We sell flying toys through high-street chains and want a foldable camera quadcopter for beginners, sold as a kit with its remote.
Today's buyers leave rigid models at home because they don't fit a bag, and return them after the first crash.

1. The kit holds the aircraft, a two-stick remote, a removable guard for each rotor, two spare propellers and a charging lead.
2. Folded by hand, without guards, the aircraft fits a case compartment of 170 x 145 x 60 mm.
3. It weighs no more than 130 g ready to fly, without guards.
4. It hovers for 0.12 h (about 7 minutes) on one charge. The user swaps the battery without tools and charges it through a micro-USB socket.
5. The camera sends live pictures to a phone. By hand it can be set anywhere from level to straight down.
6. The remote holds a phone 60 to 76 mm wide, up to 10 mm thick and 200 g in weight. It runs on AAA cells, behind a door that opens only with a tool.
7. The remote controls the aircraft out to 60 m in the open.
8. A sideways push of 10 N on a rotor at blade height, or of 3 N anywhere on a guard's rim, does no lasting harm.
9. If a rotor is blocked, all motors cut out within half a second.
10. It notices a wall half a metre ahead.
11. It is used indoors and in calm, dry weather.
12. We need 200,000 kits a year, at a works cost of no more than US$18 each.
13. The maker is a plastics moulder with hand assembly lines. Its mould tools can have two sliding cores at most, and soldering is done only at the bench, never inside a half-closed housing.

---

**Seven minutes from a light aircraft**

Flight time and mass pull against each other, so I size the rotors first. I aim at 110 g, which is 0.27 N of lift per rotor in hover. A 117 mm propeller sweeps 0.01075 m², so its ideal power is 0.27^1.5 / √(2 × 1.2 × 0.01075) = 0.87 W. I allow about twice that at the shaft: 2.8 N mm at 5,800 rpm, or 1.7 W.

The cost aim decides the motor. A brushless motor needs a three-phase bridge of six transistors; a brushed one needs a single switch. I take 8 x 16 mm brushed coreless motors, 3.7 V, 50,000 rpm, 0.55 ohm. They give about 3.7 V / 5,236 rad/s = 0.71 N mm per ampere.

- **Large propeller straight on the motor.** It would need 2.8 / 0.71 = 4 A and put 0.55 × 4² = 8.8 W of heat into a tiny can.
- **Propeller of half the diameter, direct.** Ideal power doubles, and flight time roughly halves.
- **Large propeller through a 9:48 gear pair.** The motor turns at 31,000 rpm and gives 0.53 N mm, for about 0.9 A with losses. I choose this one.

Four motors and 0.3 A for the camera radio draw 3.9 A. A 0.6 Ah cell, four fifths used, lasts 0.48 / 3.9 = 0.12 h. A second 16 g cell would fly longer. But the lift at full throttle is estimated at 1.5 times 110 g, or 165 g. With two cells and about 14 g of guards the craft would weigh 140 g and have little left to climb with.

**Folding four large rotors into the case**

Open, the rotor axes stand 125 mm apart across and 134 mm along, which leaves 8 mm between neighbouring blade tips. A rigid frame would be about 242 x 251 mm, so the arms must fold.

Arms hinged at the hull's flank, 22 mm from the middle, would have to be 45 mm long. The hinges on one side are 93 mm apart, and two such arms with 23 mm pods need 2 × 45 + 23 = 113 mm. One would have to lie over the other.

I therefore put fixed stubs on the hull and hinge only a short pod at each stub's end, 42 mm out. The arm is 29 mm long, two need 81 mm, and they lie end to end beside the hull's waist. Each swings 133°. Folded, with the blades laid back along the body, the craft measures about 149 x 130 x 52 mm. The rear pods stand 2.5 mm higher than the front ones.

**An arm that holds in flight and gives in a crash**

A locking pin would pass a side blow on to the plastic. Instead a springy tongue on the pod's gear cover clicks over a pip on the stub at each end of the swing. Its release torque is estimated at 45 to 80 N mm. In flight the rotor's reaction is 5 N mm at most, a ninth of the lower figure. A flat wall ahead of the craft that pushes with 3 N on the end of a guard acts 12 mm off the hinge's line. That makes 36 N mm, and the rotor's reaction can add 5. Against an estimated 45 that is too close: the release torque must be measured, and the pip made steeper if it is low.

A 10 N push toward the hinge, 48.7 mm above the floor, passes, among others, through these pieces:

- The 1.47 mm rotor shaft sees 10 × 16.7 / 0.312 = 535 MPa at the upper bush, and a nominal 563 MPa at the step of its tip. Soft stainless would bend, so it is hardened 420.
- The acetal seat that carries the propeller sees 33 MPa at the shaft's end.
- The hinge post, 5.9 mm at its root and hollow, sees 10 × 35.5 / 16.3 = 22 MPa in ABS.

**The rotor pod**

One pod serves all four corners, so one design covers 800,000 a year. The motor hangs shaft down in a sleeve. Two crush ribs press its can against a third, which sets the gear centres at 8.58 mm. The shaft runs in two sintered bronze bushes, 17 mm from middle to middle. Gear and propeller seat are pressed on its two ends, so its length sets the end float of 0.3 mm. The tooth load peaks at 5 / 7.2 = 0.7 N in flight and 1.05 N blocked at 2 A. That is about 1.05 / (2.2 × 0.3 × 0.25) = 6 MPa at the tooth's root, which moulded PA6 and acetal bear; their wear is to be tested.

**Camera, wall sensor and battery**

The camera needs no servo, which saves cost and mass. O-rings squeezed by a fifth of their cord brake its trunnions, and it travels 102°. An infrared receiver sits in the nose, and its emitter sits in a hood so that it doesn't shine straight into it.

The cell, its protection board and its charger share a cartridge that slides out of the tail. A pouch on a loose lead would be cheaper, but the user would have to handle a soft cell.

**A remote that carries the phone**

The middle strip of the remote's face swings up through 120° as a phone holder. A sprung jaw opens from 45 to 85 mm. Fully raised, with the remote held flat, the phone leans back 30° on a stop. Its weight moment there is 1.96 N × 49 mm × sin 30° = 48 N mm. If the pilot tips the remote's face toward himself by more than 30°, the weight pulls the phone off the stop, and two hard O-rings must hold it.

The remote has its own 2.4 GHz radio with a quarter-wave wire aerial, so control doesn't depend on the phone's Wi-Fi.

**Moulds for 200,000 kits**

At this volume every structural plastic piece is injection moulded. The craft's shells have 1.2 mm walls and part at one seam, with screw wells formed from below. ABS serves for housings, PP for the propellers and guards that must bend, and acetal for the gear and seat. No piece needs more than two slides. The shaft is cold headed, hardened and ground. Motors, bushes, O-rings, screws, connectors, cell and camera module are bought.

**Leads through the folds, and the order of assembly**

Each motor's two leads run round the outside of the hinge bearing in a channel of their own. A fork in the stub grips their sleeve, so folding doesn't pull on the solder. A blocked winding would take over 6 A, so a 20 milliohm shunt per motor lets the controller limit it to 2 A and stop all four after 0.2 s.

The battery socket is soldered to the flight board at the bench. Leads that are joined inside a housing plug in, and the lamp and emitter plugs don't fit a motor's socket. Camera, Wi-Fi board, battery bay and bezel go into the lower shell. The finished arms drop on their posts, and the top shell closes over them with six screws from below. The propellers follow, each with one screw, and the battery slides in last.

**Check against the brief**

1. Kit contents: met, with four guards and two spare propellers.
2. Folded size: met, 149 x 130 x 52 mm in 170 x 145 x 60 mm.
3. Mass: 110 g estimated; to be tested by weighing.
4. Hover: 0.12 h worked out; to be tested. With guards the same sum gives 0.48 / 4.36 = 0.11 h, so the cell must grow unless the buyer, still to be asked, counts hover without them. Battery swap without tools and micro-USB charging: met.
5. Camera travel: met, 102° from level for the 90° asked. Live picture and the grip of the O-rings: to be tested.
6. Phone width: met, 45 to 85 mm for 60 to 76 mm. Thickness: not shown. The jaw is 13 mm deep and the ledge 8 mm, but a 10 mm phone clears the remote's top edge by only about 0.1 mm, less than moulding tolerances, so that edge must be lowered. Holding 200 g with the remote tipped toward the pilot: to be tested. AAA cells behind a screwed door: met.
7. Range of 60 m: to be tested.
8. Pushes: to be tested. The stresses above are for a push toward the hinge; one from the side also presses the arm on its stop and loads the post harder, which must be worked out. The guard's bow sees about 21 MPa; the joined rim spans further and must be worked out anew.
9. Motor cut-out: 0.2 s intended; to be tested with the controller's software.
10. Wall sensing: to be tested, also with the guards' rim ahead of the nose.
11. Calm, dry use: nothing is sealed, nor need it be when dry; steady flight is to be tested.
12. Cost: not costed; to be worked out against US$18 before moulds are cut. Brushed motors, plain bushes, the hand-set camera and one pod for four corners serve it.
13. Slides: met, two at most. Soldering: met only if the Wi-Fi aerial's lead, drawn without a plug, is joined to its board at the bench.

Two weak spots stay open. Nothing locks the rotors when folded, so a motor started then drives its blades into the neighbouring hub; a switch at each fold must be added to keep it off. A worn motor is changed with its whole arm, because its dome is cemented; whether that suits the buyer isn't answered yet. 
The guards shield the outer corners and keep flat walls off, but a thin post or a child's finger can still reach the blades between them, and a finger also from above or below. That I don't accept, and the need to keep fingers off the blades is missed: before release the guards must snap together into one rim round the four rotors, which holds the arms out and comes apart in a crash. The model doesn't have this rim yet: its guards are still separate. To be worked out are the pieces that bridge the gaps between the bows, about 105 mm at the front and back and 114 mm at the sides, where the rear guards stand 2.5 mm higher, and a snap that holds against 3 N on the rim but lets go before an arm breaks. A finger from above or below gets past any rim, so that hazard remains: the pack must warn of the open blades, and if their blow on a dummy finger, still to be tested, does harm, the guards need a mesh above and below.

design.py (build123d, millimetres) builds the pieces and their assembly, and ends with product, the parts list, where each made piece names the folder of its shop programs. Its other words: bodies: what moves as one, the first standing still; joins: how the copies of a body hold; joints: a tree, each at 0 in the pose drawn; after: joints that move first; holds_by: the pair that keeps a setting, or hand, or load; loose: taken away before the rest moves; stops: copies that meet at the end of a range; couples: gears, screws, belts and cables; followers: pushed along until they touch; springs: their two ends; cables: drawn only; order: each copy with the way it comes from, and how far; show: about six seconds of the product at work; comes_out: pulls right out; beside: lies by the product; limbs: a latch, tab or flap that bends as part of its piece; yearly: how many are made in a year; spec: the ratings, loads, sizes and flows of such a product; turn: leaves its place by turning; drives: what moves each axis; balances: it walks, flies, swims or balances; tolerances: datums, sizes and fits that matter, by piece. Part 1 of 3:

FILE: design.py
"""The craft's nose points to -y and the origin lies on the floor amid its rotors."""
from functools import cache
from math import acos, atan2, copysign, cos, degrees, hypot, pi, radians, sin, sqrt, tan

from build123d import *


WALL = 1.2
DRAFT = 1.0  # degrees, on bosses, ribs and bores
SHUT = 3.0  # degrees, where steel shuts on steel
CORNER_R, ROOT_R = WALL / 2, WALL / 3  # inside corners between walls, and at the roots of ribs and bosses
LEAD_IN = 0.25  # the chamfer at the mouth of a bore
CRUSH = 0.1  # on the diameter, of the ribs that grip a motor
RING_D, RING_CORD, RING_BORE = 2.5, 1.0, 4.1  # O-rings 2.5 x 1, squeezed by a fifth, brake the camera and the phone holder

# Hull: stations of y, half width at the seam, height of the crest, height of the keel
SEAM = 21.5
HULL = [(-70, 24.0, 29.0, 7.0), (-60, 25.0, 31.3, 5.5), (-49, 26.3, 33.6, 3.8), (-36, 26.5, 35.7, 3.0), (-27, 26.5, 36.6, 3.0), (-16, 19.5, 37.2, 3.0),
        (0, 19.2, 37.4, 3.0), (14, 19.5, 37.2, 3.0), (24, 21.8, 36.6, 3.0), (36, 22.0, 35.2, 3.0), (47, 21.3, 32.4, 3.0), (58, 19.5, 28.0, 3.0)]
SHOULDER = {1: (6.0, 1.2, 5.2, 0.35), -1: (4.0, 0.0, 5.0, 1.0)}  # above and below the seam: lean of the flank, crown, size and fullness of the corner
NOSE, NOSE_HALF, NOSE_SWEEP = -66.8, 13.0, 36.0
BROW, BROW_SLOPE, BROW_SWEEP = 24.0, 45.0, 14.0
BROW_LINE = [(12.5, -60.3), (21.5, -54.0)]
TAIL, TAIL_HALF, TAIL_SWEEP = 54.0, 15.5, 45.0
TAIL_VENTS, TAIL_VENT_PITCH, TAIL_VENT = 6, 3.0, (1.6, 37.0, 49.0)  # width, from y, to y
SIDE_VENTS, SIDE_VENT = (24.5, 30.0), (14.8, 19.4, 2.4)  # at y; from x, to x, width
KNOB, KNOB_D, KNOB_TOP = (15.5, 46.5), 6.6, 34.3
KEY_Y, KEY_D, KEY_NECK, KEY_ROOT, KEY_SLIT = -36.0, 7.6, 4.0, -28.5, 0.6
KEY_NECK_T, KEY_PLUNGER_Y, KEY_FLOAT = 0.95, -37.1, 0.25
GRILLE, GRILLE_PITCH, GRILLE_Y, ENGRAVED = 12, 1.9, (-56.8, -51.2), 0.2
CHEEK_PAD = (12.6, 17.6, 0.7)  # from x, to x, height off the nose
FEET = [(x, y) for x in (-10.5, 10.5) for y in (-30.0, 40.0)]
NOSE_POST = (15.5, -51.5)

# Bezel, lamps and obstacle sensor
BEZEL = [(17.8, 19.0), (17.8, 16.0), (24.4, 15.4), (24.4, 24.2), (21.3, 28.2), (13.0, 24.7)]  # x, z
BEZEL_T, BEZEL_TAB = 1.2, (9.4, 12.4)
LAMP, SENSOR_Z, SENSOR_D = (21.2, -56.6, 20.6), 21.8, 4.0
SENSOR_BODY, SENSOR_LEG, SENSOR_PITCH = (-2.5, 4.45, 5.0, 2.8), (5.6, 5.5), 2.0  # from x, to x, height, depth; its legs' x and length
EMITTER, EMITTER_BODY, EMITTER_D = (-4.9, -63.1, 17.4), (2.5, 2.0, 1.3), 1.8  # the infrared emitter shines out over the camera

# Stubs and folds; a corner is its side in x, its end in y and its rise over the front pair
REAR_RISE, STUB_TOP = 2.5, {-1: 23.8, 1: 29.0}
CORNERS = {"front left": (-1, -1, 0), "front right": (1, -1, 0), "rear left": (-1, 1, REAR_RISE), "rear right": (1, 1, REAR_RISE)}
STUB = [(17.0, 44.1), (39.3, 57.3, 1.6), (43.4, 56.3, 1.6), (47.8, 49.8, 1.6), (47.8, 43.0, 1.6), (17.0, 22.6)]
STUB_BOTTOM, STUB_FLOOR, STUB_CHAMFER, STUB_DRAFT = 10.8, 12.0, 1.3, 2.2
HINGE, ARM, FOLDED, SWING = (42.0, 46.5), 29.0, 88.0, 133.0
POST_D, POST_SEAT_D, SPIGOT_D, SPIGOT_PLAY, POST_WEB = 5.7, 10.6, 3.45, 0.3, 16.4
POST_PLAY, POST_END_PLAY, POST_DRAFT = 0.2, 0.1, 0.55
PIP_R, PIP_BITE, LUG_D, TONGUE_GAP = 10.5, 0.7, 5.2, 0.2
PIP_PRELOAD = 0.15  # the tongue is drawn free, so far into the pip on which it presses
LEAD_RUN, LEAD_Z, LEAD_PITCH, SLEEVE = [(33.0, 50.5), (29.0, 42.0)], 17.0, 0.8, (5.0, 1.5)  # the sleeve's length and width

# Rotor pod: the rotor is its z axis, the hinge lies toward +x, heights are those of a front pod
POD_R, POD_END, POD_END_HALF = 11.5, 18.6, 5.5
POD_SEAM, POD_SHOULDER, POD_DECK, POD_BOTTOM, POD_WALL = 13.2, 23.4, 26.4, 7.1, 1.0
POD_NOTCHES = (62, 118, 242, 298)
NECK_HALF, DRUM_R, DRUM_WALL, NECK_TOP = 3.6, 5.7, 0.9, 21.3
LEAD_WAY, LEAD_WAY_TOP, LEAD_GRIP = 1.0, 18.4, 0.35  # the leads' channel round the knuckle's bearing: width, height of its roof, and of the ribs that pinch them
MOTOR_RIBS = {60: CRUSH, 180: 0, 300: CRUSH}  # angle and crush: two ribs press the can against the third, which stands on the tower and sets the gears' centres
MOTOR_WINDOW, COVER_VENT = (141, 2.4), (5.0, 8.6, 1.2)  # a cooling window's angle and width; from r, to r, width
POD_SCREW = (7.8, 6.6)
TOWER_D, TOWER_TOP = 6.0, 31.8
DOME_R, DOME_BASE, DOME_TOP = 5.1, 27.1, 32.0
TONGUE, TONGUE_ROOT = (12.0, 20.3, 4.0), 8.3  # the detent spring: from x, to x, width at its tip; the height at which it leaves the cover's wall
TONGUE_WIDE, TONGUE_T, TONGUE_SLIT, TONGUE_WAIST = 7.0, 0.95, 1.6, 17.2  # its width at the root, its thickness, the slit each side, the x to which it tapers
TONGUE_HEAD, TONGUE_PLAY = 1.0, 0.1  # its head stands so high in the arm's neck, whose walls take the pip's side thrust
PRONG_OUT, PRONG_TIP, PRONG_BARB = 7.5, 4.5, 0.35  # the guard's prongs: their outer faces and their tips from the rotor's axis
PRONG_Z, PRONG_H, PRONGS = 20.0, 3.8, {1: 3.6, -1: 2.6}  # on each side a width of its own, so that the guard fits only upright
PRONG_FLEX, PRONG_TAPER, SOCKET_FLOOR = 0.55, 0.6, 1.5  # room for a prong to give, its taper in degrees, the floor under it

# Drive, all
MOTOR_D, MOTOR_L, MOTOR_SHAFT, MOTOR_E, MOTOR_Z, PINION_GRIP = 8.0, 16.0, 1.0, 4.0, 13.3, 0.03
PINION_BAND = [-0.05, 0.01]  # under and over the size of its bore, which must grip the motor's smooth shaft
MODULE, PINION_TEETH, GEAR_TEETH, SHIFT, BACKLASH = 0.3, 9, 48, 0.3, 0.06
CENTRES = MODULE * (PINION_TEETH + GEAR_TEETH) / 2 + 0.03  # the mesh neither binds nor skips over 0.1 either way
PINION_Z, PINION_FACE, GEAR_Z, GEAR_FACE, GEAR_CAP = 8.6, 3.3, 9.2, 2.2, 0.8
BUSH_BORE, BUSH_D, BUSH_L, BUSH_PROUD, BUSH_PLAY, END_FLOAT = 1.5, 4.0, 2.0, 0.2, 0.03, 0.3
SHAFT_D, SHAFT_L, SHAFT_CHAMFER, KNURL_L = BUSH_BORE - BUSH_PLAY, 29.5, 0.3, 3.0
SHAFT_TIP_D, SHAFT_TIP_L = 1.35, 3.6  # stepped down, so that its knurl passes the bushes
GEAR_HUB = POD_SEAM - BUSH_PROUD - END_FLOAT - GEAR_Z

# Propeller and its seat, from the underside of the hub; blade stations: radius, leading edge y and z, trailing edge y and z, thickness
COLLAR_D, COLLAR_L, SEAT_D, SEAT_L, SEAT_FLATS = 3.8, 3.7, 3.1, 8.8, 2.6
HUB_Z = TOWER_TOP + BUSH_PROUD + COLLAR_L
HUB_L, HUB_D, HUB_TOP_D, HUB_WEB = 14.0, 5.0, 7.0, 1.2
HUB_OVAL = (6.0, 2.5, 11.6)  # the oval boss along the blades: half its length and width, the height of its foot
BLADE = [(2.2, 1.9, 12.9, -1.9, 12.0, 2.2), (4.5, 3.0, 13.0, -2.4, 10.2, 2.2), (8, 5.2, 13.2, -4.6, 7.6, 1.8), (13, 7.2, 13.3, -8.4, 6.0, 1.4), (17, 7.5, 13.4, -9.8, 6.0, 1.2),
         (28, 7.4, 13.6, -8.0, 8.2, 1.1), (38, 6.9, 13.7, -6.2, 10.2, 1.0), (48, 6.2, 13.7, -4.9, 11.5, 0.9), (54, 5.4, 13.6, -4.1, 12.0, 0.9), (57, 4.2, 13.4, -3.3, 12.2, 0.8),
         (58.5, 1.8, 13.0, -1.2, 12.5, 0.8)]
BLADE_EDGE, CAMBER = 0.55, 0.05  # the edges are blunt enough to fill
BLADE_ANGLES = {"front left": 71.5, "front right": 72.5, "rear left": 71.5, "rear right": 75.5}

# Camera: the pod's z is the line of sight, its origin the pivot
CAMERA, CAMERA_TILT, CAMERA_RANGE = (0, -58.8, 10.8), 25.0, 102.0
CAMERA_W, CAMERA_H, CAMERA_FRONT, CAMERA_SEAM = 14.2, 11.0, 8.0, 2.0
TRUNNION_D, TRUNNION_END, TRUNNION_GROOVE = 3.3, 9.5, (7.5, 8.8)
RECESS_HALF, RECESS_BACK, RECESS_TOP, RECESS_LINTEL = 7.3, -52.5, 17.3, 17.8
FLAT_CABLE_WAY = 7.2  # for the camera's flat cable, 6 wide at its neck
CLAMP_SCREW = (11.8, -57.0)

# Battery cartridge and bay, all
PACK_W, PACK_H, PACK_FRONT, PACK_Z, PACK_WALL, PACK_PLAY = 28.0, 11.4, -13.0, 5.0, 1.0, 0.25
PACK_END, GRIP_RIBS = TAIL + 8, (TAIL + 2, TAIL + 4, TAIL + 6)  # the grip that stands out of the tail
CELL, CELL_FRONT, CELL_BOARD = (25.0, 40.0, 8.0), -1.3, (-10.4, -2.8, 1.7)  # the cell's board: from y, to y, thickness with its parts
LATCH_W, LATCH_T, LATCH_ROOT, LATCH_BARB, BARB, LATCH_SWING = 11.0, 1.7, 41.0, 52.0, 0.7, 6.0
PLUG, PLUG_FLANGE, PLUG_PINS = (7.0, 4.4), (9.0, -4.0, -1.4), (-1.5, 1.5)  # the battery connector's width and height; its flange's width, from y, to y
DECK_FRONT, DECK_WINDOW = -42.0, (19.0, -38.0, -19.5)
DECK_Z = PACK_Z + PACK_H + PACK_PLAY
DECK_TOP = DECK_Z + WALL
BAY_SCREWS = [(x, -24.5) for x in (-19.0, 19.0)] + [(x, 37.0) for x in (-17.8, 17.8)]

# Boards, all
BOARD_T, KEY_SWITCH_H = 0.8, 4.3
SMALL_CLEAR, REMOTE_CLEAR, BATTERY_HOLE, WIRE_HOLE, REMOTE_WIRE_HOLE, SWITCH_HOLE = 1.6, 2.2, 1.2, 0.7, 0.8, 0.9
FLIGHT, FLIGHT_Y, FLIGHT_Z = (31.0, 64.0), -16.0, 24.0
FLIGHT_SCREWS, FLIGHT_RESTS = [(x, y) for x in (-12.5, 12.5) for y in (-39.0, 13.0)], [(x, -6.0) for x in (-11.5, 11.5)]
BATTERY_PADS = {"plus": (-2.0, 13.0), "minus": (2.0, 13.0)}
LEAD_SOCKET_PITCH, LEAD_SOCKET_H, LEAD_EXIT = 1.2, 1.4, (2.5, 0.9)  # Pico-EZmate, for the motors and the sensor; how far from its middle and how high the wires leave
SIDE_SOCKET_PITCH, SIDE_EXIT = 1.0, (3.9, 1.45)  # JST SH, for the harness, the lamps and the emitter, so that none of these fits a motor's socket
# Each socket's place, and its turn from the way in which its wires leave toward -y
MOTOR_SOCKETS = {name: ((sx * 11.7, -0.8 + 5.2 * sy + 0.9 * sx), 90 * sx) for name, (sx, sy, _) in CORNERS.items()}
LAMP_SOCKETS = {sx: ((sx * 12.3, -44.2), 90 * sx) for sx in (-1, 1)}
EMITTER_SOCKET, SENSOR_SOCKET = ((-4.2, -45.0), 0), ((3.6, -44.2), 0)
AERIAL_PAD, HARNESS_PLUG, BAROMETER = (-13.8, -15.0), (11.8, -27.5), (11.0, -16.0)
WIFI, WIFI_Y, WIFI_Z = (34.0, 25.0), -35.8, 8.6
WIFI_SCREWS = [(-14.5, -45.8), (14.5, -25.8)]
WIFI_FLAT_SOCKET, WIFI_PLUG, WIFI_MODULE = (0.0, -43.2), (13.6, -34.0), (0.5, -32.0)

# Remote: x across, y up its face, z out of the face from the seam
REMOTE_AT, REMOTE_TURN, REMOTE_DRAFT = (148.3, -8.7, 0), 2.7, 2.0
REMOTE = [(18, 5, 2), (27.5, 0, 2), (40, 0, 60), (68, 4, 5), (72, 33, 180), (69, 62, 5), (46.5, 67, 1.5), (43, 65, 1.5), (0, 67, 550)]
REMOTE_WALL, FACE, FACE_R, REMOTE_BACK = 1.5, 13.0, 455.0, -27.0
REMOTE_CORNER_R, REMOTE_ROOT_R = REMOTE_WALL / 2, REMOTE_WALL / 3
GRIP_FROM, GRIPS = 46.5, [(0.42, -12, 0.94), (0.75, -18, 0.85), (1.4, -22.5, 0.73), (2.6, -25.5, 0.62), (4.2, REMOTE_BACK, 0.55)]  # inset, z, share of the end's length
STICK, STICK_Z, STICK_TILT, STICK_GATE, MOUND, STICK_DOME_R, STICK_PAD = (49.5, 31.5), 1.5, 25.0, 19.5, (30.0, 23.5), 14.0, (14.0, 20.5)
FACE_KEYS, CORNER_KEY, REMOTE_KEY_D = [(28.4, 43.0), (24.0, 28.5), (33.3, 15.0)], (58.2, 52.0), 8.0
FACE_KEY_TOP, CORNER_KEY_TOP, KEY_FLANGE, KEY_TRAVEL = 13.4, 10.7, 4.7, 0.25
HOLDER_HALF, HOLDER_FLOOR, HOLDER_AXIS, HOLDER_END, HOLDER_SWING = 14.7, 5.95, 63.4, 8.0, 120.0
KNUCKLE_R, HOLDER_PIN_D, HOLDER_PIN_L, HOLDER_BORE_L = 2.7, 3.9, 2.0, 3.5
HOLDER_PIP, HOLDER_PIP_D, HOLDER_PIP_H = (12.3, 58.0), 1.9, 1.2
JAW_TRAVEL, JAW_FLAP, JAW_SPRING = 40.0, -7.0, (4.0, 10.0, 62.2, 9.4)
JAW_SPRING_X, JAW_SPRING_WIRE, JAW_PAD, JAW_PAD_Z, JAW_DRAFT = 2.8, 0.3, (24.0, 7.0, 0.8), 1.8, 0.8
LEDGE, LEDGE_WELL = (26.0, 53.3, 1.6, -2.0), (51.9, 57.7)  # the fixed jaw: width, y, thickness, z of its edge; its well in the face, from y, to y
REMOTE_BOARD_Z, REMOTE_BOARD_T = -7.6, 1.6
REMOTE_BOARD = [(51.5, 9.5, 1), (51.5, 15.5, 1), (64.5, 15.5, 1), (64.5, 57.5, 1), (41.5, 57.5, 1), (41.5, 54, 1), (32.5, 54, 1), (32.5, 58, 1)]
REMOTE_BOARD_SCREWS = [(sx * x, y) for sx in (-1, 1) for x, y in ((45.5, 51.0), (45.5, 13.0), (20.5, 37.0))]
REMOTE_SCREWS = [(sx * x, y) for sx in (-1, 1) for x, y in ((56.0, 10.8), (37.0, 58.5))]
POWER_SWITCH, SWITCH_LEVER, SWITCH_WELL = (0.0, 15.0), 8.0, (19.0, 10.0)
REMOTE_AERIAL, CELL_SOCKET, CELL_SOCKET_PINS = (-17.0, 55.0), (-17.0, 13.2), {"plus": 1.0, "minus": -1.0}
STICK_LEGS, STICK_LEG_HOLE, STICK_PIN_HOLE = [(x, y) for x in (-6.3, 6.3) for y in (-5.0, 5.0)], 1.5, 1.0
STICK_PINS = [[(-8.7, s) for s in (-2.5, 0, 2.5)], [(s, -8.7) for s in (-2.5, 0, 2.5)]]  # of its two potentiometers
SWITCH_PINS = [(POWER_SWITCH[0] + x, POWER_SWITCH[1]) for x in (-2.54, 0, 2.54)]
CELL_BOX, CELL_BOX_Y, CELL_BOX_FLOOR, AAA_PITCH, AAA_Z = (48.6, 34.0), 35.0, -14.8, 11.0, -20.0
DOOR, DOOR_T, DOOR_SCREW = (62.0, 38.0), 1.5, 28.0

# A guard's z axis is its rotor's, x points away from the hinge, and z = 0 lies under its prongs
GUARD_HEEL, GUARD_ROOT, GUARD_HUB_R, GUARD_KNEE = 11.4, 15.5, 9.5, 22.0
BOW_X, BOW_R, BOW_ANGLE, BOW_T, BOW_H = 74.0, 104.0, 38.0, 2.2, 5.0  # its middle's x, radius, half its angle, thickness, height
BOW_Z = HUB_Z + BLADE[-1][2] - BOW_H / 2 - PRONG_Z  # the bow stands level with the blades' tips
GUARD_SPOKE, GUARD_RIB, GUARD_FLANGE = [(16.0, 9.4), (20.0, 2.5), (70.0, 38.8), (67.5, 43.0)], [(17.3, 6.6), (18.7, 4.7), (69.4, 39.9), (68.1, 41.7)], 1.4
GUARDS_AT, GUARDS_TURN = (26.5, -194.0), 55.0  # of the lowest guard's prongs
SPARES_AT = [((87.0, -138.0), -52.0), ((58.0, -161.0), -37.0)]  # place and angle
USB_A, USB_MICRO = ((87.0, -195.0), 10.0, 30.0), ((128.0, -196.0), 18.0, 21.0)  # each plug's tip, heading and length


def slope(angle):
    return tan(radians(angle))


def polar(r, angle, at=(0, 0)):
    return at[0] + r * cos(radians(angle)), at[1] + r * sin(radians(angle))


def both_sides(half):
    """An outline from the corners of its +x half."""
    return [*half, *[(-c[0], *c[1:]) for c in reversed(half) if c[0]]]


def oblong(x0, x1, y0, y1, *radius):
    return [(x0, y0, *radius), (x1, y0, *radius), (x1, y1, *radius), (x0, y1, *radius)]


def ring(corners, inset, z):
    """The outline through corners (x, y, radius if rounded), moved in by inset, at the height z or z(x)."""
    spots = [Vector(c[0], c[1]) for c in corners]
    turn = copysign(1, sum(a.cross(b).Z for a, b in zip(spots, spots[1:] + spots[:1])))
    marks = []
    for corner, before, here, after in zip(corners, spots[-1:] + spots, spots, spots[1:] + spots[:1]):
        a, b = (here - before).normalized(), (after - here).normalized()
        half = atan2(a.cross(b).Z, a.dot(b)) * turn / 2
        inward = Vector(-a.Y - b.Y, a.X + b.X).normalized() * turn
        points = [here + inward * (inset / cos(half))]
        if len(corner) > 2:
            r = max(corner[2] - inset * copysign(1, half), 0.3)
            run = r * tan(abs(half))
            points = [points[0] - a * run, points[0] + inward * copysign(r / cos(half) - r, half), points[0] + b * run]
        marks.append([Vector(p.X, p.Y, z(p.X) if callable(z) else z) for p in points])
    edges = []
    for mark, following in zip(marks, marks[1:] + marks[:1]):
        edges += [Edge.make_three_point_arc(*mark)] if len(mark) == 3 else []
        edges.append(Edge.make_line(mark[-1], following[0]))
    return Wire(edges)


def stepped(corners, *levels):
    """A solid through the outline at each level (inset, z)."""
    return Solid.make_loft([ring(corners, *level) for level in levels], ruled=True)


def drafted(corners, z0, z1, draft=DRAFT, inset=0.0):
    """The outline at z0, narrowing by its draft toward z1."""
    return stepped(corners, (inset, z0), (inset + abs(z1 - z0) * slope(draft), z1))


def coved(room, end, radius):
    """A solid whose lowest (0) or highest (-1) face meets its sides in a radius."""
    return room.fillet(radius, room.edges().group_by(Axis.Z)[end])


def slab(x0, x1, y0, y1, z0, z1):
    return Solid.make_box(abs(x1 - x0), abs(y1 - y0), abs(z1 - z0), Plane((min(x0, x1), min(y0, y1), min(z0, z1))))


def peg(at, d, z0, z1, draft=DRAFT):
    """A boss or bore that is d across at z0 and narrows by its draft toward z1."""
    place, high = Plane((at[0], at[1], z0), z_dir=(0, 0, z1 - z0)), abs(z1 - z0)
    return Solid.make_cone(d / 2, d / 2 - high * slope(draft), high, place) if draft else Solid.make_cylinder(d / 2, high, place)


def rod(start, way, d, length):
    return Solid.make_cylinder(d / 2, length, Plane(start, z_dir=way))


def turned(*profile):
    """A solid of revolution about z from its corners (r, z)."""
    return Solid.revolve(Face(Wire.make_polygon([(r, 0, z) for r, z in profile])), 360, Axis.Z)


def prism(corners, way, start, length):
    """An outline of corners (y, z) drawn along "x", or of corners (x, z) along "y"."""
    points = [(start, u, z) if way == "x" else (u, start, z) for u, z in corners]
    return Solid.extrude(Face(Wire.make_polygon(points)), Vector(length, 0, 0) if way == "x" else Vector(0, length, 0))


def smooth(rows, x):
    """The row at x, on curves through the given rows that never overshoot them."""
    rates = [[(v - u) / (b[0] - a[0]) for u, v in zip(a, b)] for a, b in zip(rows, rows[1:])]
    rises = [rates[0], *([2 * p * q / (p + q) if p * q > 0 else 0 for p, q in zip(a, b)] for a, b in zip(rates, rates[1:])), rates[-1]]
    k = max([0] + [i for i, row in enumerate(rows[:-1]) if row[0] <= x])
    step = rows[k + 1][0] - rows[k][0]
    t = (x - rows[k][0]) / step
    return [(1 + 2 * t) * (1 - t) ** 2 * a + t * (1 - t) ** 2 * step * p + t * t * (3 - 2 * t) * b + t * t * (t - 1) * step * q
            for a, b, p, q in zip(rows[k], rows[k + 1], rises[k], rises[k + 1])]


def spur_outline(teeth, shift):
    """Involute teeth of 20 degrees, the first on +x; each wheel takes half the backlash."""
    pitch_r, angle = MODULE * teeth / 2, radians(20)
    base_r, root_r, tip_r = pitch_r * cos(angle), pitch_r - MODULE * (1.25 - shift), pitch_r + MODULE * (1 + shift)
    start = (MODULE * (pi / 2 + 2 * shift * tan(angle)) - BACKLASH / 2) / (2 * pitch_r) + tan(angle) - angle
    low = max(base_r, root_r)
    flank = [(r, degrees(start - tan(acos(base_r / r)) + acos(base_r / r))) for r in (low, (low + tip_r) / 2, tip_r)]
    edges = []
    for k in range(teeth):
        middle, foot = 360 * k / teeth, flank[0][1]
        up, down = [polar(r, middle - a) for r, a in flank], [polar(r, middle + a) for r, a in reversed(flank)]
        gap = [polar(root_r, middle + a) for a in (foot, 180 / teeth, 360 / teeth - foot)]
        edges += [Edge.make_three_point_arc(*up), Edge.make_line(up[-1], down[0]), Edge.make_three_point_arc(*down)]
        edges.append(Edge.make_three_point_arc(down[-1], gap[1], polar(low, middle + 360 / teeth - foot)) if low > root_r else Edge.make_line(gap[0], gap[2]))
    return Face(Wire(edges))


def pilot(at, d, mouth, floor):
    """The cored hole for a tapping screw of diameter d; a deep one has draft."""
    deep = abs(floor - mouth) > 6
    return peg(at, round(0.8 * d, 1) + 0.05 * deep, mouth, floor, 0.7 * deep)


def motor_bore(at, z0, z1, grip, ribs):
    """A bore for the motor's can from z0 to z1, with ribs that hold it over the length grip, each at its angle and with its crush."""
    r, way = MOTOR_D / 2, copysign(1, z1 - z0)
    rib = prism([(r, z0 - way), (r + 1, z0 - way), (r + 1, z0 + way * (grip + 1.5)), (r, z0 + way * grip)], "y", -0.5, 1)
    return peg(at, MOTOR_D + 0.2, z0, z1, -0.7).cut(*[Pos(*at) * Rot(0, 0, angle) * Pos(-crush / 2, 0) * rib for angle, crush in ribs.items()])


def mouth(at, d, z, inward, size=LEAD_IN):
    """The lead-in of a bore of diameter d that opens at z and runs up (1) or down (-1) from there."""
    return peg(at, d + 2 * size, z, z + inward * (size + 0.1), 45)


def pair(at):
    return [(-at[0], *at[1:]), at]


# ---------------------------------------------------------------- the craft's shells

def hull_section(y, side, wall):
    """The outline across the hull above (1) or below (-1) the seam; a room reaches 1 past the seam."""
    _, half, crest, keel = smooth(HULL, y)
    lean, crown, corner, full = SHOULDER[side]
    flare = (smooth(HULL, y + 1.5)[1] - smooth(HULL, y - 1.5)[1]) / 3
    half, high, corner = half - wall * hypot(1, flare), (crest - SEAM if side > 0 else SEAM - keel) - wall, corner - 0.6 * wall
    knee, past = half - slope(lean) * (high - crown), 1.0 if wall else 0.0
    rise, drop = 2 * crown / (corner + knee), min(corner, 0.7 * (high - crown))
    right = [(half + slope(lean) * past, -past), (knee + slope(lean) * drop, high - crown - drop), (knee, high - crown), (knee - corner, high - crown + rise * corner)]
    right[2] = tuple(full * tip + (1 - full) * (a + b) / 2 for a, tip, b in zip(*right[1:]))
    p = [Vector(x, y, SEAM + side * z) for x, z in both_sides([*right, (0, high - crown + rise * knee)])]
    top = Edge.make_bezier(*p[3:6]) if crown else Edge.make_line(p[3], p[5])
    return Wire([Edge.make_line(*p[0:2]), Edge.make_bezier(*p[1:4]), top, Edge.make_bezier(*p[5:8]), Edge.make_line(*p[7:9]), Edge.make_line(p[8], p[0])])


def cut_back(solid, facets, wall):
    """What lies behind each facet (point, heading off -y, upward tilt) and its mirror image."""
    for (x, y, z), heading, tilt in facets:
        for sx in (-1, 1) if x else (1,):
            way = Vector(sx * sin(radians(heading)) * cos(radians(tilt)), -cos(radians(heading)) * cos(radians(tilt)), sin(radians(tilt)))
            solid = solid.split(Plane(Vector(sx * x, y, z) - way * wall, z_dir=way), Keep.BOTTOM)
    return solid


def nose_facets(side):
    return [((0, NOSE, SEAM), 0, side * SHUT), ((NOSE_HALF, NOSE, SEAM), NOSE_SWEEP, side * SHUT)]


@cache
def behind_nose(side, wall):
    """All that lies further than wall behind the three faces of the nose."""
    return cut_back(slab(-32, 32, -75, -45, 1, 42), nose_facets(side), wall)


@cache
def hull(side, wall=0.0):
    """The hull above or below the seam; with wall, the room inside it."""
    first, last, count = HULL[0][0], HULL[-1][0], 36
    loft = Solid.make_loft([hull_section(first + (last - first) * k / count, side, wall) for k in range(count + 1)])
    tail = [((0, TAIL, SEAM), 180, side * SHUT), ((TAIL_HALF, TAIL, SEAM), 180 - TAIL_SWEEP, side * SHUT)]
    brow = [((0, NOSE, BROW), 0, BROW_SLOPE), ((NOSE_HALF, NOSE, BROW), BROW_SWEEP, BROW_SLOPE)] if side > 0 else []
    return cut_back(loft, nose_facets(side) + tail + brow, wall)


def hull_room(side):
    """The room in a shell, rounded where the tail and the chin meet its walls."""
    room = hull(side, WALL)
    corners = [edge for edge in room.edges() if side * (edge.center().Z - SEAM) > 0]
    return room.fillet(CORNER_R, [edge for edge in corners if edge.center().Y > HINGE[1] or side < 0 and edge.center().Y < RECESS_BACK])


def hinge_at(corner):
    return corner[0] * HINGE[0], corner[1] * HINGE[1]


def heading(corner, swing=0.0):
    """The way from the hinge to the rotor, in degrees from +x, when the arm has swung so far from folded."""
    x, y = polar(1, FOLDED - swing)
    return degrees(atan2(-corner[1] * y, corner[0] * x))


def stub_outline(corner, rounder=0.0):
    return [(corner[0] * x, corner[1] * y, *[r + rounder for r in radius]) for x, y, *radius in STUB]


def stub_lid(corner, wall=0.0):
    top, past = STUB_TOP[corner[1]], 1.0 if wall else 0.0
    knee = top - STUB_CHAMFER - 0.4 * wall
    lean = wall + (knee - SEAM) * slope(STUB_DRAFT)
    return stepped(stub_outline(corner), (wall - past * slope(STUB_DRAFT), SEAM - past), (lean, knee), (lean + STUB_CHAMFER - 0.6 * wall, top - wall))


def stub_tray(corner, wall=0.0):
    past = 1.0 if wall else 0.0
    return drafted(stub_outline(corner, 0.7 * wall), SEAM + past, STUB_BOTTOM + corner[2] + wall * (STUB_FLOOR - STUB_BOTTOM) / WALL, STUB_DRAFT, wall - past * slope(STUB_DRAFT))


def neck_way(corner, z0, z1):
    """The mouth of a stub, narrowing from z0 to z1. Its two sides are the stops of the arm's neck."""
    side, sweep = NECK_HALF + 0.03, [polar(16, FOLDED - SWING * k / 4) for k in (1, 2, 3)]
    ends = [polar(side, a + 90 * way, polar(run, a)) for a, way, run in ((FOLDED, 1, 1), (FOLDED, 1, 14), (FOLDED - SWING, -1, 14), (FOLDED - SWING, -1, 1))]
    outline = [(corner[0] * (HINGE[0] + x), corner[1] * (HINGE[1] - y)) for x, y in [*ends[:2], *sweep, *ends[2:]]]
    touch = POD_SEAM + corner[2] if z0 > z1 else z1
    return drafted(outline, z0, z1, SHUT, -abs(z0 - touch) * slope(SHUT) - (0.1 if z0 < z1 else 0))


def post_bore(at, rise=0.0, bottom=STUB_BOTTOM):
    """The well under a post, down which its screw is driven."""
    return peg(at, 3.9, bottom + rise - 0.5, POST_WEB + rise)


def post_socket(at, rise=0.0):
    """The socket in a post's top, which takes a spigot of the top shell, and the hole for the screw."""
    floor = POST_WEB + 1 + rise
    return [peg(at, SPIGOT_D + SPIGOT_PLAY, floor, SEAM + rise, -0.7), peg(at, SPIGOT_D + 1, SEAM - 0.1 + rise, SEAM - 0.45 + rise, 45), peg(at, 1.9, floor, POST_WEB + rise, 0)]


def crest_at(y):
    return smooth(HULL, y)[2]


def power_key_slit():
    """The slit that frees the round power key, and the pocket that thins its springy neck."""
    def leaf(grow, end):
        return peg((0, KEY_Y), KEY_D + 2 * grow, 30, 40, 0) + slab(-KEY_NECK / 2 - grow, KEY_NECK / 2 + grow, KEY_Y, end, 30, 40)
    pocket = slab(-KEY_NECK, KEY_NECK, KEY_Y + KEY_D / 2 - 0.4, KEY_ROOT + 4, 30, 40) & hull(1, KEY_NECK_T)
    return [leaf(KEY_SLIT, KEY_ROOT) - leaf(0, KEY_ROOT + 1), pocket]


def engravings():
    """The line across the brow, the framed mock grille with its slanting ribs behind it, and the ring on the power key."""
    line = both_sides([*BROW_LINE, *[(x - 0.2, y + 0.5) for x, y in reversed(BROW_LINE)]])
    (front, back), half = GRILLE_Y, GRILLE_PITCH * GRILLE / 2 + 1
    ribs = [[(x, front + 0.6), (x + 1, front + 0.6), (x, back - 0.6), (x - 1, back - 0.6)] for x in (GRILLE_PITCH * (k - (GRILLE - 1) / 2) for k in range(GRILLE))]
    grille = drafted(oblong(-half, half, front, back), 27, 38, 0).cut(*[drafted(rib, 27, 38, 0) for rib in ribs])
    ring_on_key = peg((0, KEY_Y), KEY_D - 2.6, 27, 38, 0) - peg((0, KEY_Y), KEY_D - 3.6, 27, 38, 0)
    return Part([ring_on_key, grille, drafted(line, 27, 38, 0)]) - hull(1, ENGRAVED)


def bezel_seat():
    """What the top shell gives up to the bezel."""
    return slab(-28, 28, -74, -50, 15, 40) - behind_nose(1, BEZEL_T + 0.1)


def knob_pockets():
    return [coved(peg(at, KNOB_D - 2 * WALL, 27, KNOB_TOP - WALL - 0.4), -1, CORNER_R) for at in pair(KNOB)]


def make_top_shell():
    with BuildPart() as shell:
        add(hull(1))
        add([stub_lid(corner) for corner in CORNERS.values()])
        fillet(shell.edges(Select.NEW), CORNER_R)
        for x, y in pair(KNOB):
            add(Pos(x, y) * turned((0, 26), (KNOB_D / 2 + 0.2, 26), (KNOB_D / 2, KNOB_TOP - 1.1), (KNOB_D / 2 - 1.1, KNOB_TOP), (1.1, KNOB_TOP), (0, KNOB_TOP - 0.4)))
        add([hull_room(1), *knob_pockets()], mode=Mode.SUBTRACT)
        add([stub_lid(corner, WALL) for corner in CORNERS.values()], mode=Mode.SUBTRACT)
        add([neck_way(corner, SEAM - 1, SEAM + corner[2]) for corner in CORNERS.values() if corner[2]], mode=Mode.SUBTRACT)
        add(bezel_seat(), mode=Mode.SUBTRACT)
        add(slab(SENSOR_BODY[0] - 0.3, SENSOR_LEG[0] + 0.6, NOSE, NOSE + 3, SEAM, SENSOR_Z + SENSOR_BODY[2] / 2 + 0.1), mode=Mode.SUBTRACT)  # room for the sensor
        add(engravings(), mode=Mode.SUBTRACT)
        # vents at the tail and on the shoulders
        with BuildSketch(Plane.XY.offset(28)):
            with Locations((0, (TAIL_VENT[1] + TAIL_VENT[2]) / 2)):
                with GridLocations(TAIL_VENT_PITCH, 0, TAIL_VENTS, 1):
                    RectangleRounded(TAIL_VENT[0], TAIL_VENT[2] - TAIL_VENT[1], 0.4)
            with Locations(*[at for y in SIDE_VENTS for at in pair(((SIDE_VENT[0] + SIDE_VENT[1]) / 2, y))]):
                RectangleRounded(SIDE_VENT[1] - SIDE_VENT[0], SIDE_VENT[2], 0.5)
        extrude(amount=12, mode=Mode.SUBTRACT)
        add(power_key_slit(), mode=Mode.SUBTRACT)
        add(peg((0, KEY_PLUNGER_Y), 1.6, crest_at(KEY_Y) - 0.8, FLIGHT_Z + BOARD_T + KEY_SWITCH_H + KEY_FLOAT))  # the key's plunger
        # spigots into the posts of the lower shell, rings over the knuckles, and ribs on the bezel's tabs, all
        for corner in CORNERS.values():
            at, rise, roof = hinge_at(corner), corner[2], STUB_TOP[corner[1]] - WALL
            add([peg(at, SPIGOT_D, POST_WEB + 1 + rise, roof + 0.5, -0.7), peg(at, POST_D + 2.5, SEAM + rise, roof + 0.5, -DRAFT) - peg(at, POST_D + 0.5, SEAM + rise, roof + 0.5, DRAFT)])
            fillet(shell.edges(Select.NEW).filter_by(lambda edge: edge.is_closed), ROOT_R)
            add(pilot(at, 1.7, POST_WEB + 1 + rise, roof), mode=Mode.SUBTRACT)
        for at in pair(NOSE_POST):
            add(peg(at, SPIGOT_D, POST_WEB + 1, crest_at(at[1]) - 1.5, -0.7))
            add(pilot(at, 1.7, POST_WEB + 1, 25.5), mode=Mode.SUBTRACT)
        for x, _ in pair((sum(BEZEL_TAB) / 2, 0)):
            add(prism([(NOSE + 1.7, SEAM + 1.1), (NOSE + 3.2, SEAM + 1.1), (NOSE + 3.3, BROW + 2.5), (NOSE + 1.7, BROW + 0.9)], "x", x - 0.5, 1))
    return shell.part


def camera_recess(wall=0.0):
    """The recess under the nose, open in front and below; with wall, the walls round it."""
    return drafted(oblong(-RECESS_HALF - wall, RECESS_HALF + wall, NOSE - 3, RECESS_BACK + wall, CORNER_R + wall), RECESS_TOP, 2, -STUB_DRAFT)


def recess_notches():
    """Forks for the camera's trunnions, and the way of its flat cable."""
    _, y, z = CAMERA
    half, end = RING_BORE / 2, TRUNNION_END + 0.3
    fork = prism([(y - half, z), (y + half, z), (y + half + 0.35, RECESS_TOP + 0.1), (y - half - 0.35, RECESS_TOP + 0.1)], "x", -end, 2 * end) + rod((-end, y, z), (1, 0, 0), RING_BORE, 2 * end)
    return [fork, prism(both_sides([(3.9, 12), (4.2, RECESS_TOP + 0.1)]), "y", RECESS_BACK - 1, 3)]


def pack_mouth():
    """The opening of the tail, for the battery and the end of its bay."""
    half, low = PACK_W / 2 + PACK_PLAY, PACK_Z - 0.2
    return prism(both_sides([(half, low), (half + (SEAM + 1 - low) * slope(STUB_DRAFT), SEAM + 1)]), "y", TAIL - 3.5, 5)


def bezel_room():
    """All that lies above the sill on which the bezel stands."""
    return prism(both_sides([(BEZEL[0][0] - 0.3, BEZEL[0][1]), (BEZEL[1][0] - 0.1, BEZEL[1][1] - 0.1), (28, BEZEL[2][1] - 0.43), (28, 25)]), "y", -72, 22)


def lower_bores():
    """What is formed from below: screw wells, the hollow seats of the pivots, and the camera's recess with its mouth."""
    wells = [post_bore(hinge_at(c), c[2]) + peg(hinge_at(c), POST_D + 0.5, STUB_BOTTOM + c[2] - 0.5, STUB_FLOOR + c[2] - 0.2) for c in CORNERS.values()]
    lintel = slab(0.1 - RECESS_HALF, RECESS_HALF - 0.1, NOSE - 3, NOSE + 2.2, RECESS_TOP - 1, RECESS_LINTEL)
    return wells + [post_bore(at, 0, 3) for at in pair(NOSE_POST)] + [camera_recess() + lintel]


def sleeve_place(corner):
    """Amid the two leads of a motor where they run level along their stub, x along them."""
    (x0, y0), (x1, y1) = [(corner[0] * x, corner[1] * y) for x, y in LEAD_RUN]
    return Location(((x0 + x1) / 2, (y0 + y1) / 2, LEAD_Z + LEAD_PITCH / 2 + corner[2]), (0, 0, degrees(atan2(y1 - y0, x1 - x0))))


def lead_fork():
    """Pinches the sleeve of a motor's leads, so that the fold doesn't pull on their solder."""
    half, low = SLEEVE[1] / 2 - 0.15, -(SLEEVE[1] + LEAD_PITCH) / 2
    slot = prism(both_sides([(half, low), (half, 1.3), (half + 0.5, 2.1)]), "x", -1, 2)
    return drafted(oblong(-0.55, 0.55, -2.2, 2.2), 2, STUB_FLOOR - 0.5 - LEAD_Z - LEAD_PITCH / 2, -0.6) - slot


def make_lower_shell():
    with BuildPart() as shell:
        add(hull(-1))
        add([stub_tray(corner) for corner in CORNERS.values()])
        fillet(shell.edges(Select.NEW), CORNER_R)
        for sx in (-1, 1):
            x0, x1, proud = CHEEK_PAD
            add((prism([(sx * (x0 + 0.3), 7.2), (sx * (x1 - 0.3), 7.2), (sx * x1, SEAM - 1), (sx * x0, SEAM - 1)], "y", -70, 12) & behind_nose(-1, -proud)) - behind_nose(-1, 0.9))
        add([peg(at, 4.4, 3.5, 0, 15) for at in FEET])
        add(hull_room(-1), mode=Mode.SUBTRACT)
        add([coved(stub_tray(corner, WALL), 0, CORNER_R) for corner in CORNERS.values()], mode=Mode.SUBTRACT)
        add([neck_way(corner, SEAM + 1, STUB_FLOOR + corner[2]) for corner in CORNERS.values()], mode=Mode.SUBTRACT)
        add(bezel_room() - (behind_nose(1, BEZEL_T + 0.1) - (drafted(oblong(-24.5, 24.5, -72, -50), 25, 15, SHOULDER[-1][0]) - behind_nose(1, 2 * WALL))), mode=Mode.SUBTRACT)
        add(pack_mouth(), mode=Mode.SUBTRACT)
        # on each stub a pivot post, and two lugs whose pips hold the arm open and folded
        for corner in CORNERS.values():
            at, rise = hinge_at(corner), corner[2]
            floor, seat = STUB_FLOOR + rise, POD_SEAM + rise
            r, top = POST_D / 2, SEAM + rise - 0.1
            add(Pos(*at) * turned((0, floor - 0.5), (POST_SEAT_D / 2, floor - 0.5), (POST_SEAT_D / 2, seat), (r + (top - seat) * slope(POST_DRAFT), seat), (r, top - 0.2), (r - 0.2, top), (0, top)))
            fillet(shell.edges(Select.LAST).filter_by_position(Axis.Z, seat - 0.1, seat + 0.1).sort_by(SortBy.LENGTH).filter_by(lambda edge: edge.is_closed)[0], WALL / 4)
            for swing in (0, SWING):
                with Locations(Location((*at, 0), (0, 0, heading(corner, swing)))):
                    add(drafted(oblong(2, PIP_R + LUG_D / 2, -LUG_D / 2, LUG_D / 2, LUG_D / 2 - 0.1), STUB_BOTTOM + rise, floor, 0))
                    add(peg((PIP_R, 0), 2 * (TONGUE_GAP + PIP_BITE) + 0.5, floor, floor + TONGUE_GAP + PIP_BITE, 45))
            add(post_socket(at, rise), mode=Mode.SUBTRACT)
            add(sleeve_place(corner) * lead_fork())
        # inside: the camera's recess, posts, bosses for the bay and the Wi-Fi board, rails for the battery and a rest for its socket, stops behind the bezel's tabs, all
        add(camera_recess(WALL) & hull(-1, WALL / 2))
        fillet(shell.edges(Select.NEW), CORNER_R)
        rooted = [peg(at, POST_D + 0.7, 2, SEAM - 0.1) for at in pair(NOSE_POST)] + [peg(at, 3.2, WIFI_Z, 2, -DRAFT) for at in WIFI_SCREWS]
        rooted.append(Pos(0, PACK_FRONT + sum(PLUG_FLANGE[1:]) / 2) * drafted(oblong(-3, 3, -0.6, 0.6), PACK_SEAM - PLUG[1] - 0.1, 2, -0.6))
        add([feature & hull(-1, WALL / 2) for feature in rooted])
        fillet(shell.edges(Select.NEW), ROOT_R)
        bosses = [(at, RECESS_TOP) for at in pair(CLAMP_SCREW)] + [(at, DECK_Z) for at in BAY_SCREWS]
        inside = [peg(at, 3.2, top, 2, -DRAFT) for at, top in bosses]
        inside += [slab(x - 0.5, x + 0.5, PACK_FRONT, TAIL - 3, 3, PACK_Z) for x in (-9, 9)]
        inside += [drafted(oblong(x - 0.5, x + 0.5, NOSE + 0.5, NOSE + 4.2), RECESS_TOP - 1.2, 2, -0.6) + drafted(oblong(x - 0.5, x + 0.5, NOSE + 3.2, NOSE + 4.2), RECESS_TOP - 1.3, BEZEL[0][1] - 0.2, 0)
                   for x, _ in pair((sum(BEZEL_TAB) / 2, 0))]
        for feature in inside:
            add(feature & hull(-1, WALL / 2))
        add([pilot(at, 1.4, top, max(top - 6, 4.8)) for at, top in bosses + [(at, WIFI_Z) for at in WIFI_SCREWS]], mode=Mode.SUBTRACT)
        add([cut for at in pair(NOSE_POST) for cut in post_socket(at)], mode=Mode.SUBTRACT)
        add(lower_bores(), mode=Mode.SUBTRACT)
        add(recess_notches(), mode=Mode.SUBTRACT)
        add(slab(-2, 2, NOSE + 0.4, NOSE + 1.4, CAMERA[2] + CAMERA_H / 2 - 0.06, RECESS_LINTEL + 0.1))  # stops the camera at level
    return shell.part


def bezel_mouths():
    """The flared mouths of the lamps, and the sensor's, which runs out downward."""
    flares = [Solid.make_cone(1.6, 2.6, 4, Plane((x, y - 2.9, z), z_dir=(0, -1, 0))) for x, y, z in pair(LAMP)]
    return [*flares, rod((0, NOSE - 1, SENSOR_Z), (0, 1, 0), SENSOR_D + 0.1, 2.4), slab(-SENSOR_D / 2, SENSOR_D / 2, NOSE - 1, NOSE + 0.1, 17, SENSOR_Z)]


def make_bezel():
    sockets = [(at, 8) for at in pair(LAMP)]
    with BuildPart() as bezel:
        add((prism(both_sides(BEZEL), "y", -72, 20) & behind_nose(1, 0)) - behind_nose(1, BEZEL_T))
        # behind it: sleeves for the lamps, and two tabs that the shells trap, all
        for at, length in sockets:
            add(Solid.make_cone(2.55, 2.55 + length * slope(6), length, Plane(at, z_dir=(0, -1, 0))) & behind_nose(1, BEZEL_T / 2))
        for sx in (-1, 1):
            tab = [(NOSE + 0.8, BEZEL[0][1]), (NOSE + 1.7, BEZEL[0][1]), (NOSE + 1.7, RECESS_TOP - 1.1), (NOSE + 3.1, RECESS_TOP - 1.1), (NOSE + 3.1, SEAM + 1), (NOSE + 0.8, SEAM + 1)]
            add(prism(tab, "x", sx * BEZEL_TAB[0], sx * (BEZEL_TAB[1] - BEZEL_TAB[0])))
        add([Solid.make_cone(1.56, 1.56 - length * slope(0.7), length, Plane(at, z_dir=(0, -1, 0))) for at, length in sockets], mode=Mode.SUBTRACT)
        add(bezel_mouths(), mode=Mode.SUBTRACT)
    return bezel.part


# ---------------------------------------------------------------- camera

def make_camera_front():
    outline = oblong(-CAMERA_W / 2, CAMERA_W / 2, -CAMERA_H / 2, CAMERA_H / 2, 2.2)
    with BuildPart() as front:
        add(stepped(outline, (0, CAMERA_SEAM), (0.1, CAMERA_FRONT - 0.8), (0.8, CAMERA_FRONT)))
        add(peg((0, 0), 6.2, CAMERA_FRONT, CAMERA_FRONT + 0.8, 20))
        add(drafted(outline, CAMERA_SEAM, CAMERA_FRONT - 1.1, inset=1.1), mode=Mode.SUBTRACT)
        add([peg((0, 0), 3.2, CAMERA_FRONT + 0.8, CAMERA_FRONT + 0.2, 45), peg((0, 0), 2.2, CAMERA_FRONT + 1, CAMERA_SEAM, 0)], mode=Mode.SUBTRACT)
        add(peg((0, 0), 4.56, CAMERA_FRONT - 1.2, CAMERA_FRONT - 0.4, 0), mode=Mode.SUBTRACT)  # the lens's seat
        # a tab that closes the mouth of the cable's way in the back half
        half, y = FLAT_CABLE_WAY / 2 + (CAMERA_SEAM + CAMERA_H / 2) * slope(SHUT) - 0.1, -CAMERA_H / 2
        add(prism([(y, CAMERA_SEAM), (y + 0.05, -1), (y + 0.45, -2), (y + 1.05, -2), (y + 1.1, CAMERA_SEAM)], "x", -half, 2 * half) & drafted(oblong(-half, half, y - 1, 0), CAMERA_SEAM, -3, SHUT))
    return front.part


def camera_barrel(wall):
    """The round back of the camera pod, which turns about its own axis."""
    r, half = CAMERA_H / 2 - wall, CAMERA_W / 2 - wall
    back = rod((-half, 0, 0), (1, 0, 0), 2 * r, 2 * half) & drafted(oblong(-half, half, -r - 1, r + 1), 0, -r - 1)
    return back + slab(-half, half, -r, r, 0, CAMERA_SEAM)


def flat_cable_way():
    """Open to the seam along the underside, so that the back half goes over the cable of the module."""
    return drafted(oblong(-FLAT_CABLE_WAY / 2, FLAT_CABLE_WAY / 2, -CAMERA_H, 0.6), -CAMERA_H / 2 - 0.1, CAMERA_SEAM + 0.1, -SHUT)

def make_camera_back():
    with BuildPart() as back:
        add(camera_barrel(0))
        r, (inner, outer) = TRUNNION_D / 2, TRUNNION_GROOVE
        trunnion = turned((0, 0), (r, 0), (r, inner), (RING_D / 2, inner), (RING_D / 2, outer), (r, outer), (r, TRUNNION_END - 0.3), (r - 0.3, TRUNNION_END), (0, TRUNNION_END))
        add([Rot(0, angle, 0) * trunnion for angle in (-90, 90)])  # grooved for their O-rings
        add(camera_barrel(1.1), mode=Mode.SUBTRACT)
        # two ribs hold the module in place and enter the front half
        for sx in (-1, 1):
            add(drafted(oblong(sx * 4.2, sx * (CAMERA_W / 2 - 1.15), -1.5, 1.5), CAMERA_SEAM + 1.8, CAMERA_SEAM, 0))
            add(drafted(oblong(sx * 4.2, sx * (CAMERA_W / 2 - 0.5), -1.5, 1.5), CAMERA_SEAM, -CAMERA_H / 2, -DRAFT) & camera_barrel(0.5))
        add(flat_cable_way(), mode=Mode.SUBTRACT)
    return back.part


def make_camera_clamp():
    """Roofs the recess, holds the trunnions' O-rings down in their forks, and hoods the infrared emitter off from the sensor."""
    (x, y), (ex, ey, ez), (wide, high, _) = CLAMP_SCREW, EMITTER, EMITTER_BODY
    with BuildPart() as clamp:
        add(drafted(both_sides([(8.6, NOSE + 4.4, 0.5), (x + 2, y - 2, 1), (x + 2, y + 2, 1), (8.6, RECESS_BACK + 1.2, 0.5)]), RECESS_TOP, RECESS_TOP + WALL, 0))
        for sx in (-1, 1):
            add(drafted(oblong(sx * 7.6, sx * 8.9, CAMERA[1] - 1.9, CAMERA[1] + 1.9), RECESS_TOP, CAMERA[2] + RING_BORE / 2))
        add(slab(ex - wide / 2 - 1, ex + wide / 2 + 1, NOSE + 1.6, ey + 1, RECESS_TOP, ez + high / 2 + 1.1))
        add([slab(ex - wide / 2 - 0.03, ex + wide / 2 + 0.03, NOSE, ey, RECESS_TOP, ez + high / 2), slab(ex - 1.1, ex + 1.1, ey, ey + 3.4, RECESS_TOP, RECESS_TOP + WALL)], mode=Mode.SUBTRACT)
        add([peg(at, 1.6, RECESS_TOP, RECESS_TOP + WALL, 0) for at in pair(CLAMP_SCREW)], mode=Mode.SUBTRACT)
    return clamp.part


# ---------------------------------------------------------------- rotor pod

def pod_outline(end, half):
    side = [(-POD_R, POD_R, POD_R - 0.05), (2.2, POD_R, POD_R - 0.05), (end, half, 2.0)]
    return [*side, *[(x, -y, r) for x, y, r in reversed(side)]]


def pod_body(wall=0.0):
    """The pod, its neck and its knuckle; with wall, the room inside them."""
    low = POD_SEAM - (0.5 if wall else 0)
    lean, deck = wall + (POD_SHOULDER - POD_SEAM) * slope(1.5), POD_DECK - wall
    skirt = stepped(pod_outline(POD_END, POD_END_HALF), (wall, low), (lean, POD_SHOULDER - 0.7 - 0.5 * wall), (lean + 0.7 - 0.5 * wall, POD_SHOULDER - wall))
    cap = stepped(pod_outline(15.8, 6.4), (wall + 0.5, POD_SHOULDER - 3), (wall + 0.65, deck - 1.3 + 0.6 * wall), (1.95 + 0.4 * wall, deck))
    neck = drafted(oblong(POD_END - 3, ARM, wall - NECK_HALF, NECK_HALF - wall), low, NECK_TOP - wall)
    return skirt.fuse(cap, neck, peg((ARM, 0), 2 * (DRUM_R - wall * DRUM_WALL / POD_WALL), low, NECK_TOP - wall))


def pod_top_openings():
    """What is formed from above: the motor's sleeve, the upper bush's seat and the notches of the rim."""
    sleeve = motor_bore((CENTRES, 0), MOTOR_Z, DOME_BASE + 0.1, 11, MOTOR_RIBS)
    notches = [Rot(0, 0, a) * slab(POD_R - 3.4, POD_R + 0.5, -0.45, 0.45, POD_DECK - 1.6, POD_DECK + 1) for a in POD_NOTCHES]
    seat = peg((0, 0), BUSH_D - 0.04, TOWER_TOP + 0.1, TOWER_TOP + BUSH_PROUD - BUSH_L, 0) + mouth((0, 0), BUSH_D - 0.04, TOWER_TOP + 0.1, -1, LEAD_IN + 0.05)
    return [sleeve, seat, *notches]


def lead_notch():
    """Where the leads leave the knuckle."""
    return prism([(-2.6, POD_SEAM - 1), (2.6, POD_SEAM - 1), (2.3, LEAD_WAY_TOP), (-2.3, LEAD_WAY_TOP)], "x", ARM + 3.95, 3)


def lead_way():
    """The channel that takes the motor's leads round the outside of the knuckle's bearing."""
    outer = DRUM_R - DRUM_WALL
    channel = peg((ARM, 0), 2 * outer, POD_SEAM, LEAD_WAY_TOP, POST_DRAFT) - peg((ARM, 0), 2 * (outer - LEAD_WAY), POD_SEAM, LEAD_WAY_TOP, -POST_DRAFT)
    return channel.cut(*[Pos(ARM, y) * turned((0, POD_SEAM), (0.4, POD_SEAM), (0.4 + LEAD_GRIP, LEAD_Z - 1.5), (0.4 + LEAD_GRIP, LEAD_WAY_TOP), (0, LEAD_WAY_TOP)) for y in (-outer - 0.35, outer + 0.35)])


def motor_windows():
    """Two openings in the motor's sleeve. The rotor's wash enters by the notches of the rim, passes the can and leaves by the gear cover."""
    angle, wide = MOTOR_WINDOW
    return [Pos(CENTRES, 0) * Rot(0, 0, a) * drafted(oblong(MOTOR_D / 2 - 0.1, MOTOR_D / 2 + 1.6, -wide / 2, wide / 2), POD_DECK - POD_WALL - 1, MOTOR_Z - 1, -SHUT) for a in (angle, -angle)]


def prong_sockets(reach=POD_R + 1):
    """Two pockets under the deck, with floor and roof, into which a guard's prongs snap."""
    def pocket(sy, wide):
        across = oblong(-sy * (PRONG_OUT - wide - PRONG_FLEX), -sy * (PRONG_OUT + 0.05), PRONG_Z + 0.05, PRONG_Z + PRONG_H - 0.05)
        return Plane.YZ * drafted(across, 0.3 - PRONG_TIP, -reach, -PRONG_TAPER, -0.03)
    return [pocket(sy, wide) for sy, wide in PRONGS.items()]


def make_arm_pod():
    with BuildPart() as pod:
        add(pod_body())
        add(drafted([(-4.6, 4.6, 4.5), (-4.6, -4.6, 4.5), (13.8, -6, 4.8), (13.8, 6, 4.8)], POD_DECK - 0.5, DOME_BASE, 20))
        add(pod_body(POD_WALL), mode=Mode.SUBTRACT)
        # the tower of the rotor's bushes, with a gusset each side; under the deck the motor's sleeve and two screw bosses
        add(turned((0, POD_SEAM), (TOWER_D / 2 - 0.05, POD_SEAM), (TOWER_D / 2 + 0.15, POD_DECK - 0.5), (TOWER_D / 2 - 0.1, TOWER_TOP - 0.4), (TOWER_D / 2 - 0.4, TOWER_TOP), (0, TOWER_TOP)))
        add(prism(both_sides([(4.1, DOME_BASE - 0.2), (2.6, TOWER_TOP - 1.3)]), "x", -0.5, 1))
        add(drafted(oblong(2, 5, -1.8, 1.8), POD_DECK - 0.5, POD_SEAM))
        add(peg((CENTRES, 0), MOTOR_D + 2.4, POD_DECK - 0.5, MOTOR_Z - 0.9, 0.7) - slab(TONGUE[0] - 1.2, ARM, -6, 6, 0, MOTOR_Z) - slab(5.5, ARM, 4.1, 6, 0, MOTOR_Z) - slab(5.5, ARM, -4.1, -6, 0, MOTOR_Z))
        for y in (-POD_SCREW[1], POD_SCREW[1]):
            add(drafted(oblong(POD_SCREW[0] - 1.7, POD_SCREW[0] + 1.7, y / 2, 2 * y), POD_DECK - 0.6, POD_SEAM) & pod_body(POD_WALL / 2) - slab(0, ARM, -POD_R, POD_R, 0, POD_SEAM))
            add(pilot((POD_SCREW[0], y), 1.4, POD_SEAM, POD_SEAM + 8), mode=Mode.SUBTRACT)
        # thick cheeks where the neck meets its stops, with a guide in them for the tongue's head, and a block round each prong of the guard, all
        for sy, wide in PRONGS.items():
            add(drafted(oblong(POD_END - 0.9, ARM - 3, sy * 1.3, sy * (NECK_HALF - 0.4)), POD_SEAM, NECK_TOP - POD_WALL / 2, -0.6))
            block = oblong(-POD_R, 1.2 - PRONG_TIP, -sy * (PRONG_OUT - wide - PRONG_FLEX - POD_WALL), -sy * (PRONG_OUT - 0.3))
            add(drafted(block, PRONG_Z - SOCKET_FLOOR, POD_DECK, -0.6) & pod_body(POD_WALL / 2))
        guide = TONGUE[2] / 2 + TONGUE_PLAY
        add([slab(POD_END - 2, TONGUE[1] + 0.6, -guide, guide, POD_SEAM, POD_SEAM + TONGUE_HEAD + 1.5), *prong_sockets(), *motor_windows()], mode=Mode.SUBTRACT)
        add(pod_top_openings(), mode=Mode.SUBTRACT)
        add([peg((0, 0), 3.5, POD_SEAM, TOWER_TOP, 0.7), peg((0, 0), BUSH_D - 0.04, POD_SEAM, POD_SEAM + BUSH_L - BUSH_PROUD, 0), mouth((0, 0), BUSH_D - 0.04, POD_SEAM, 1)], mode=Mode.SUBTRACT)
        add(peg((CENTRES, 0), 4.6, MOTOR_Z + 0.1, MOTOR_Z - 1, 0), mode=Mode.SUBTRACT)
        add(lead_chute(), mode=Mode.SUBTRACT)
        # the knuckle bears on its post over its whole height, and with a raised ring on the top shell
        top, bore = SEAM - POST_END_PLAY, POST_D + POST_PLAY
        add([peg((ARM, 0), 2 * DRUM_R - DRUM_WALL, POD_SEAM, NECK_TOP - POD_WALL / 2), peg((ARM, 0), POST_D + 2.7, NECK_TOP - POD_WALL, top, 0)])
        add([peg((ARM, 0), bore, top, POD_SEAM, -POST_DRAFT), mouth((ARM, 0), bore + 0.15, POD_SEAM, 1), lead_way(), lead_notch()], mode=Mode.SUBTRACT)
        add(drafted(oblong(ARM - DRUM_R, ARM - DRUM_R + DRUM_WALL + 0.5, -1.3, 1.3), POD_SEAM, LEAD_WAY_TOP, 0.6), mode=Mode.SUBTRACT)
    return pod.part


def lead_chute():
    """The way of the motor's leads down through the deck, beside the can."""
    return drafted(oblong(CENTRES + 3, CENTRES + 5.6, -1.4, 1.4), DOME_BASE + 0.1, MOTOR_Z + 3, STUB_DRAFT)
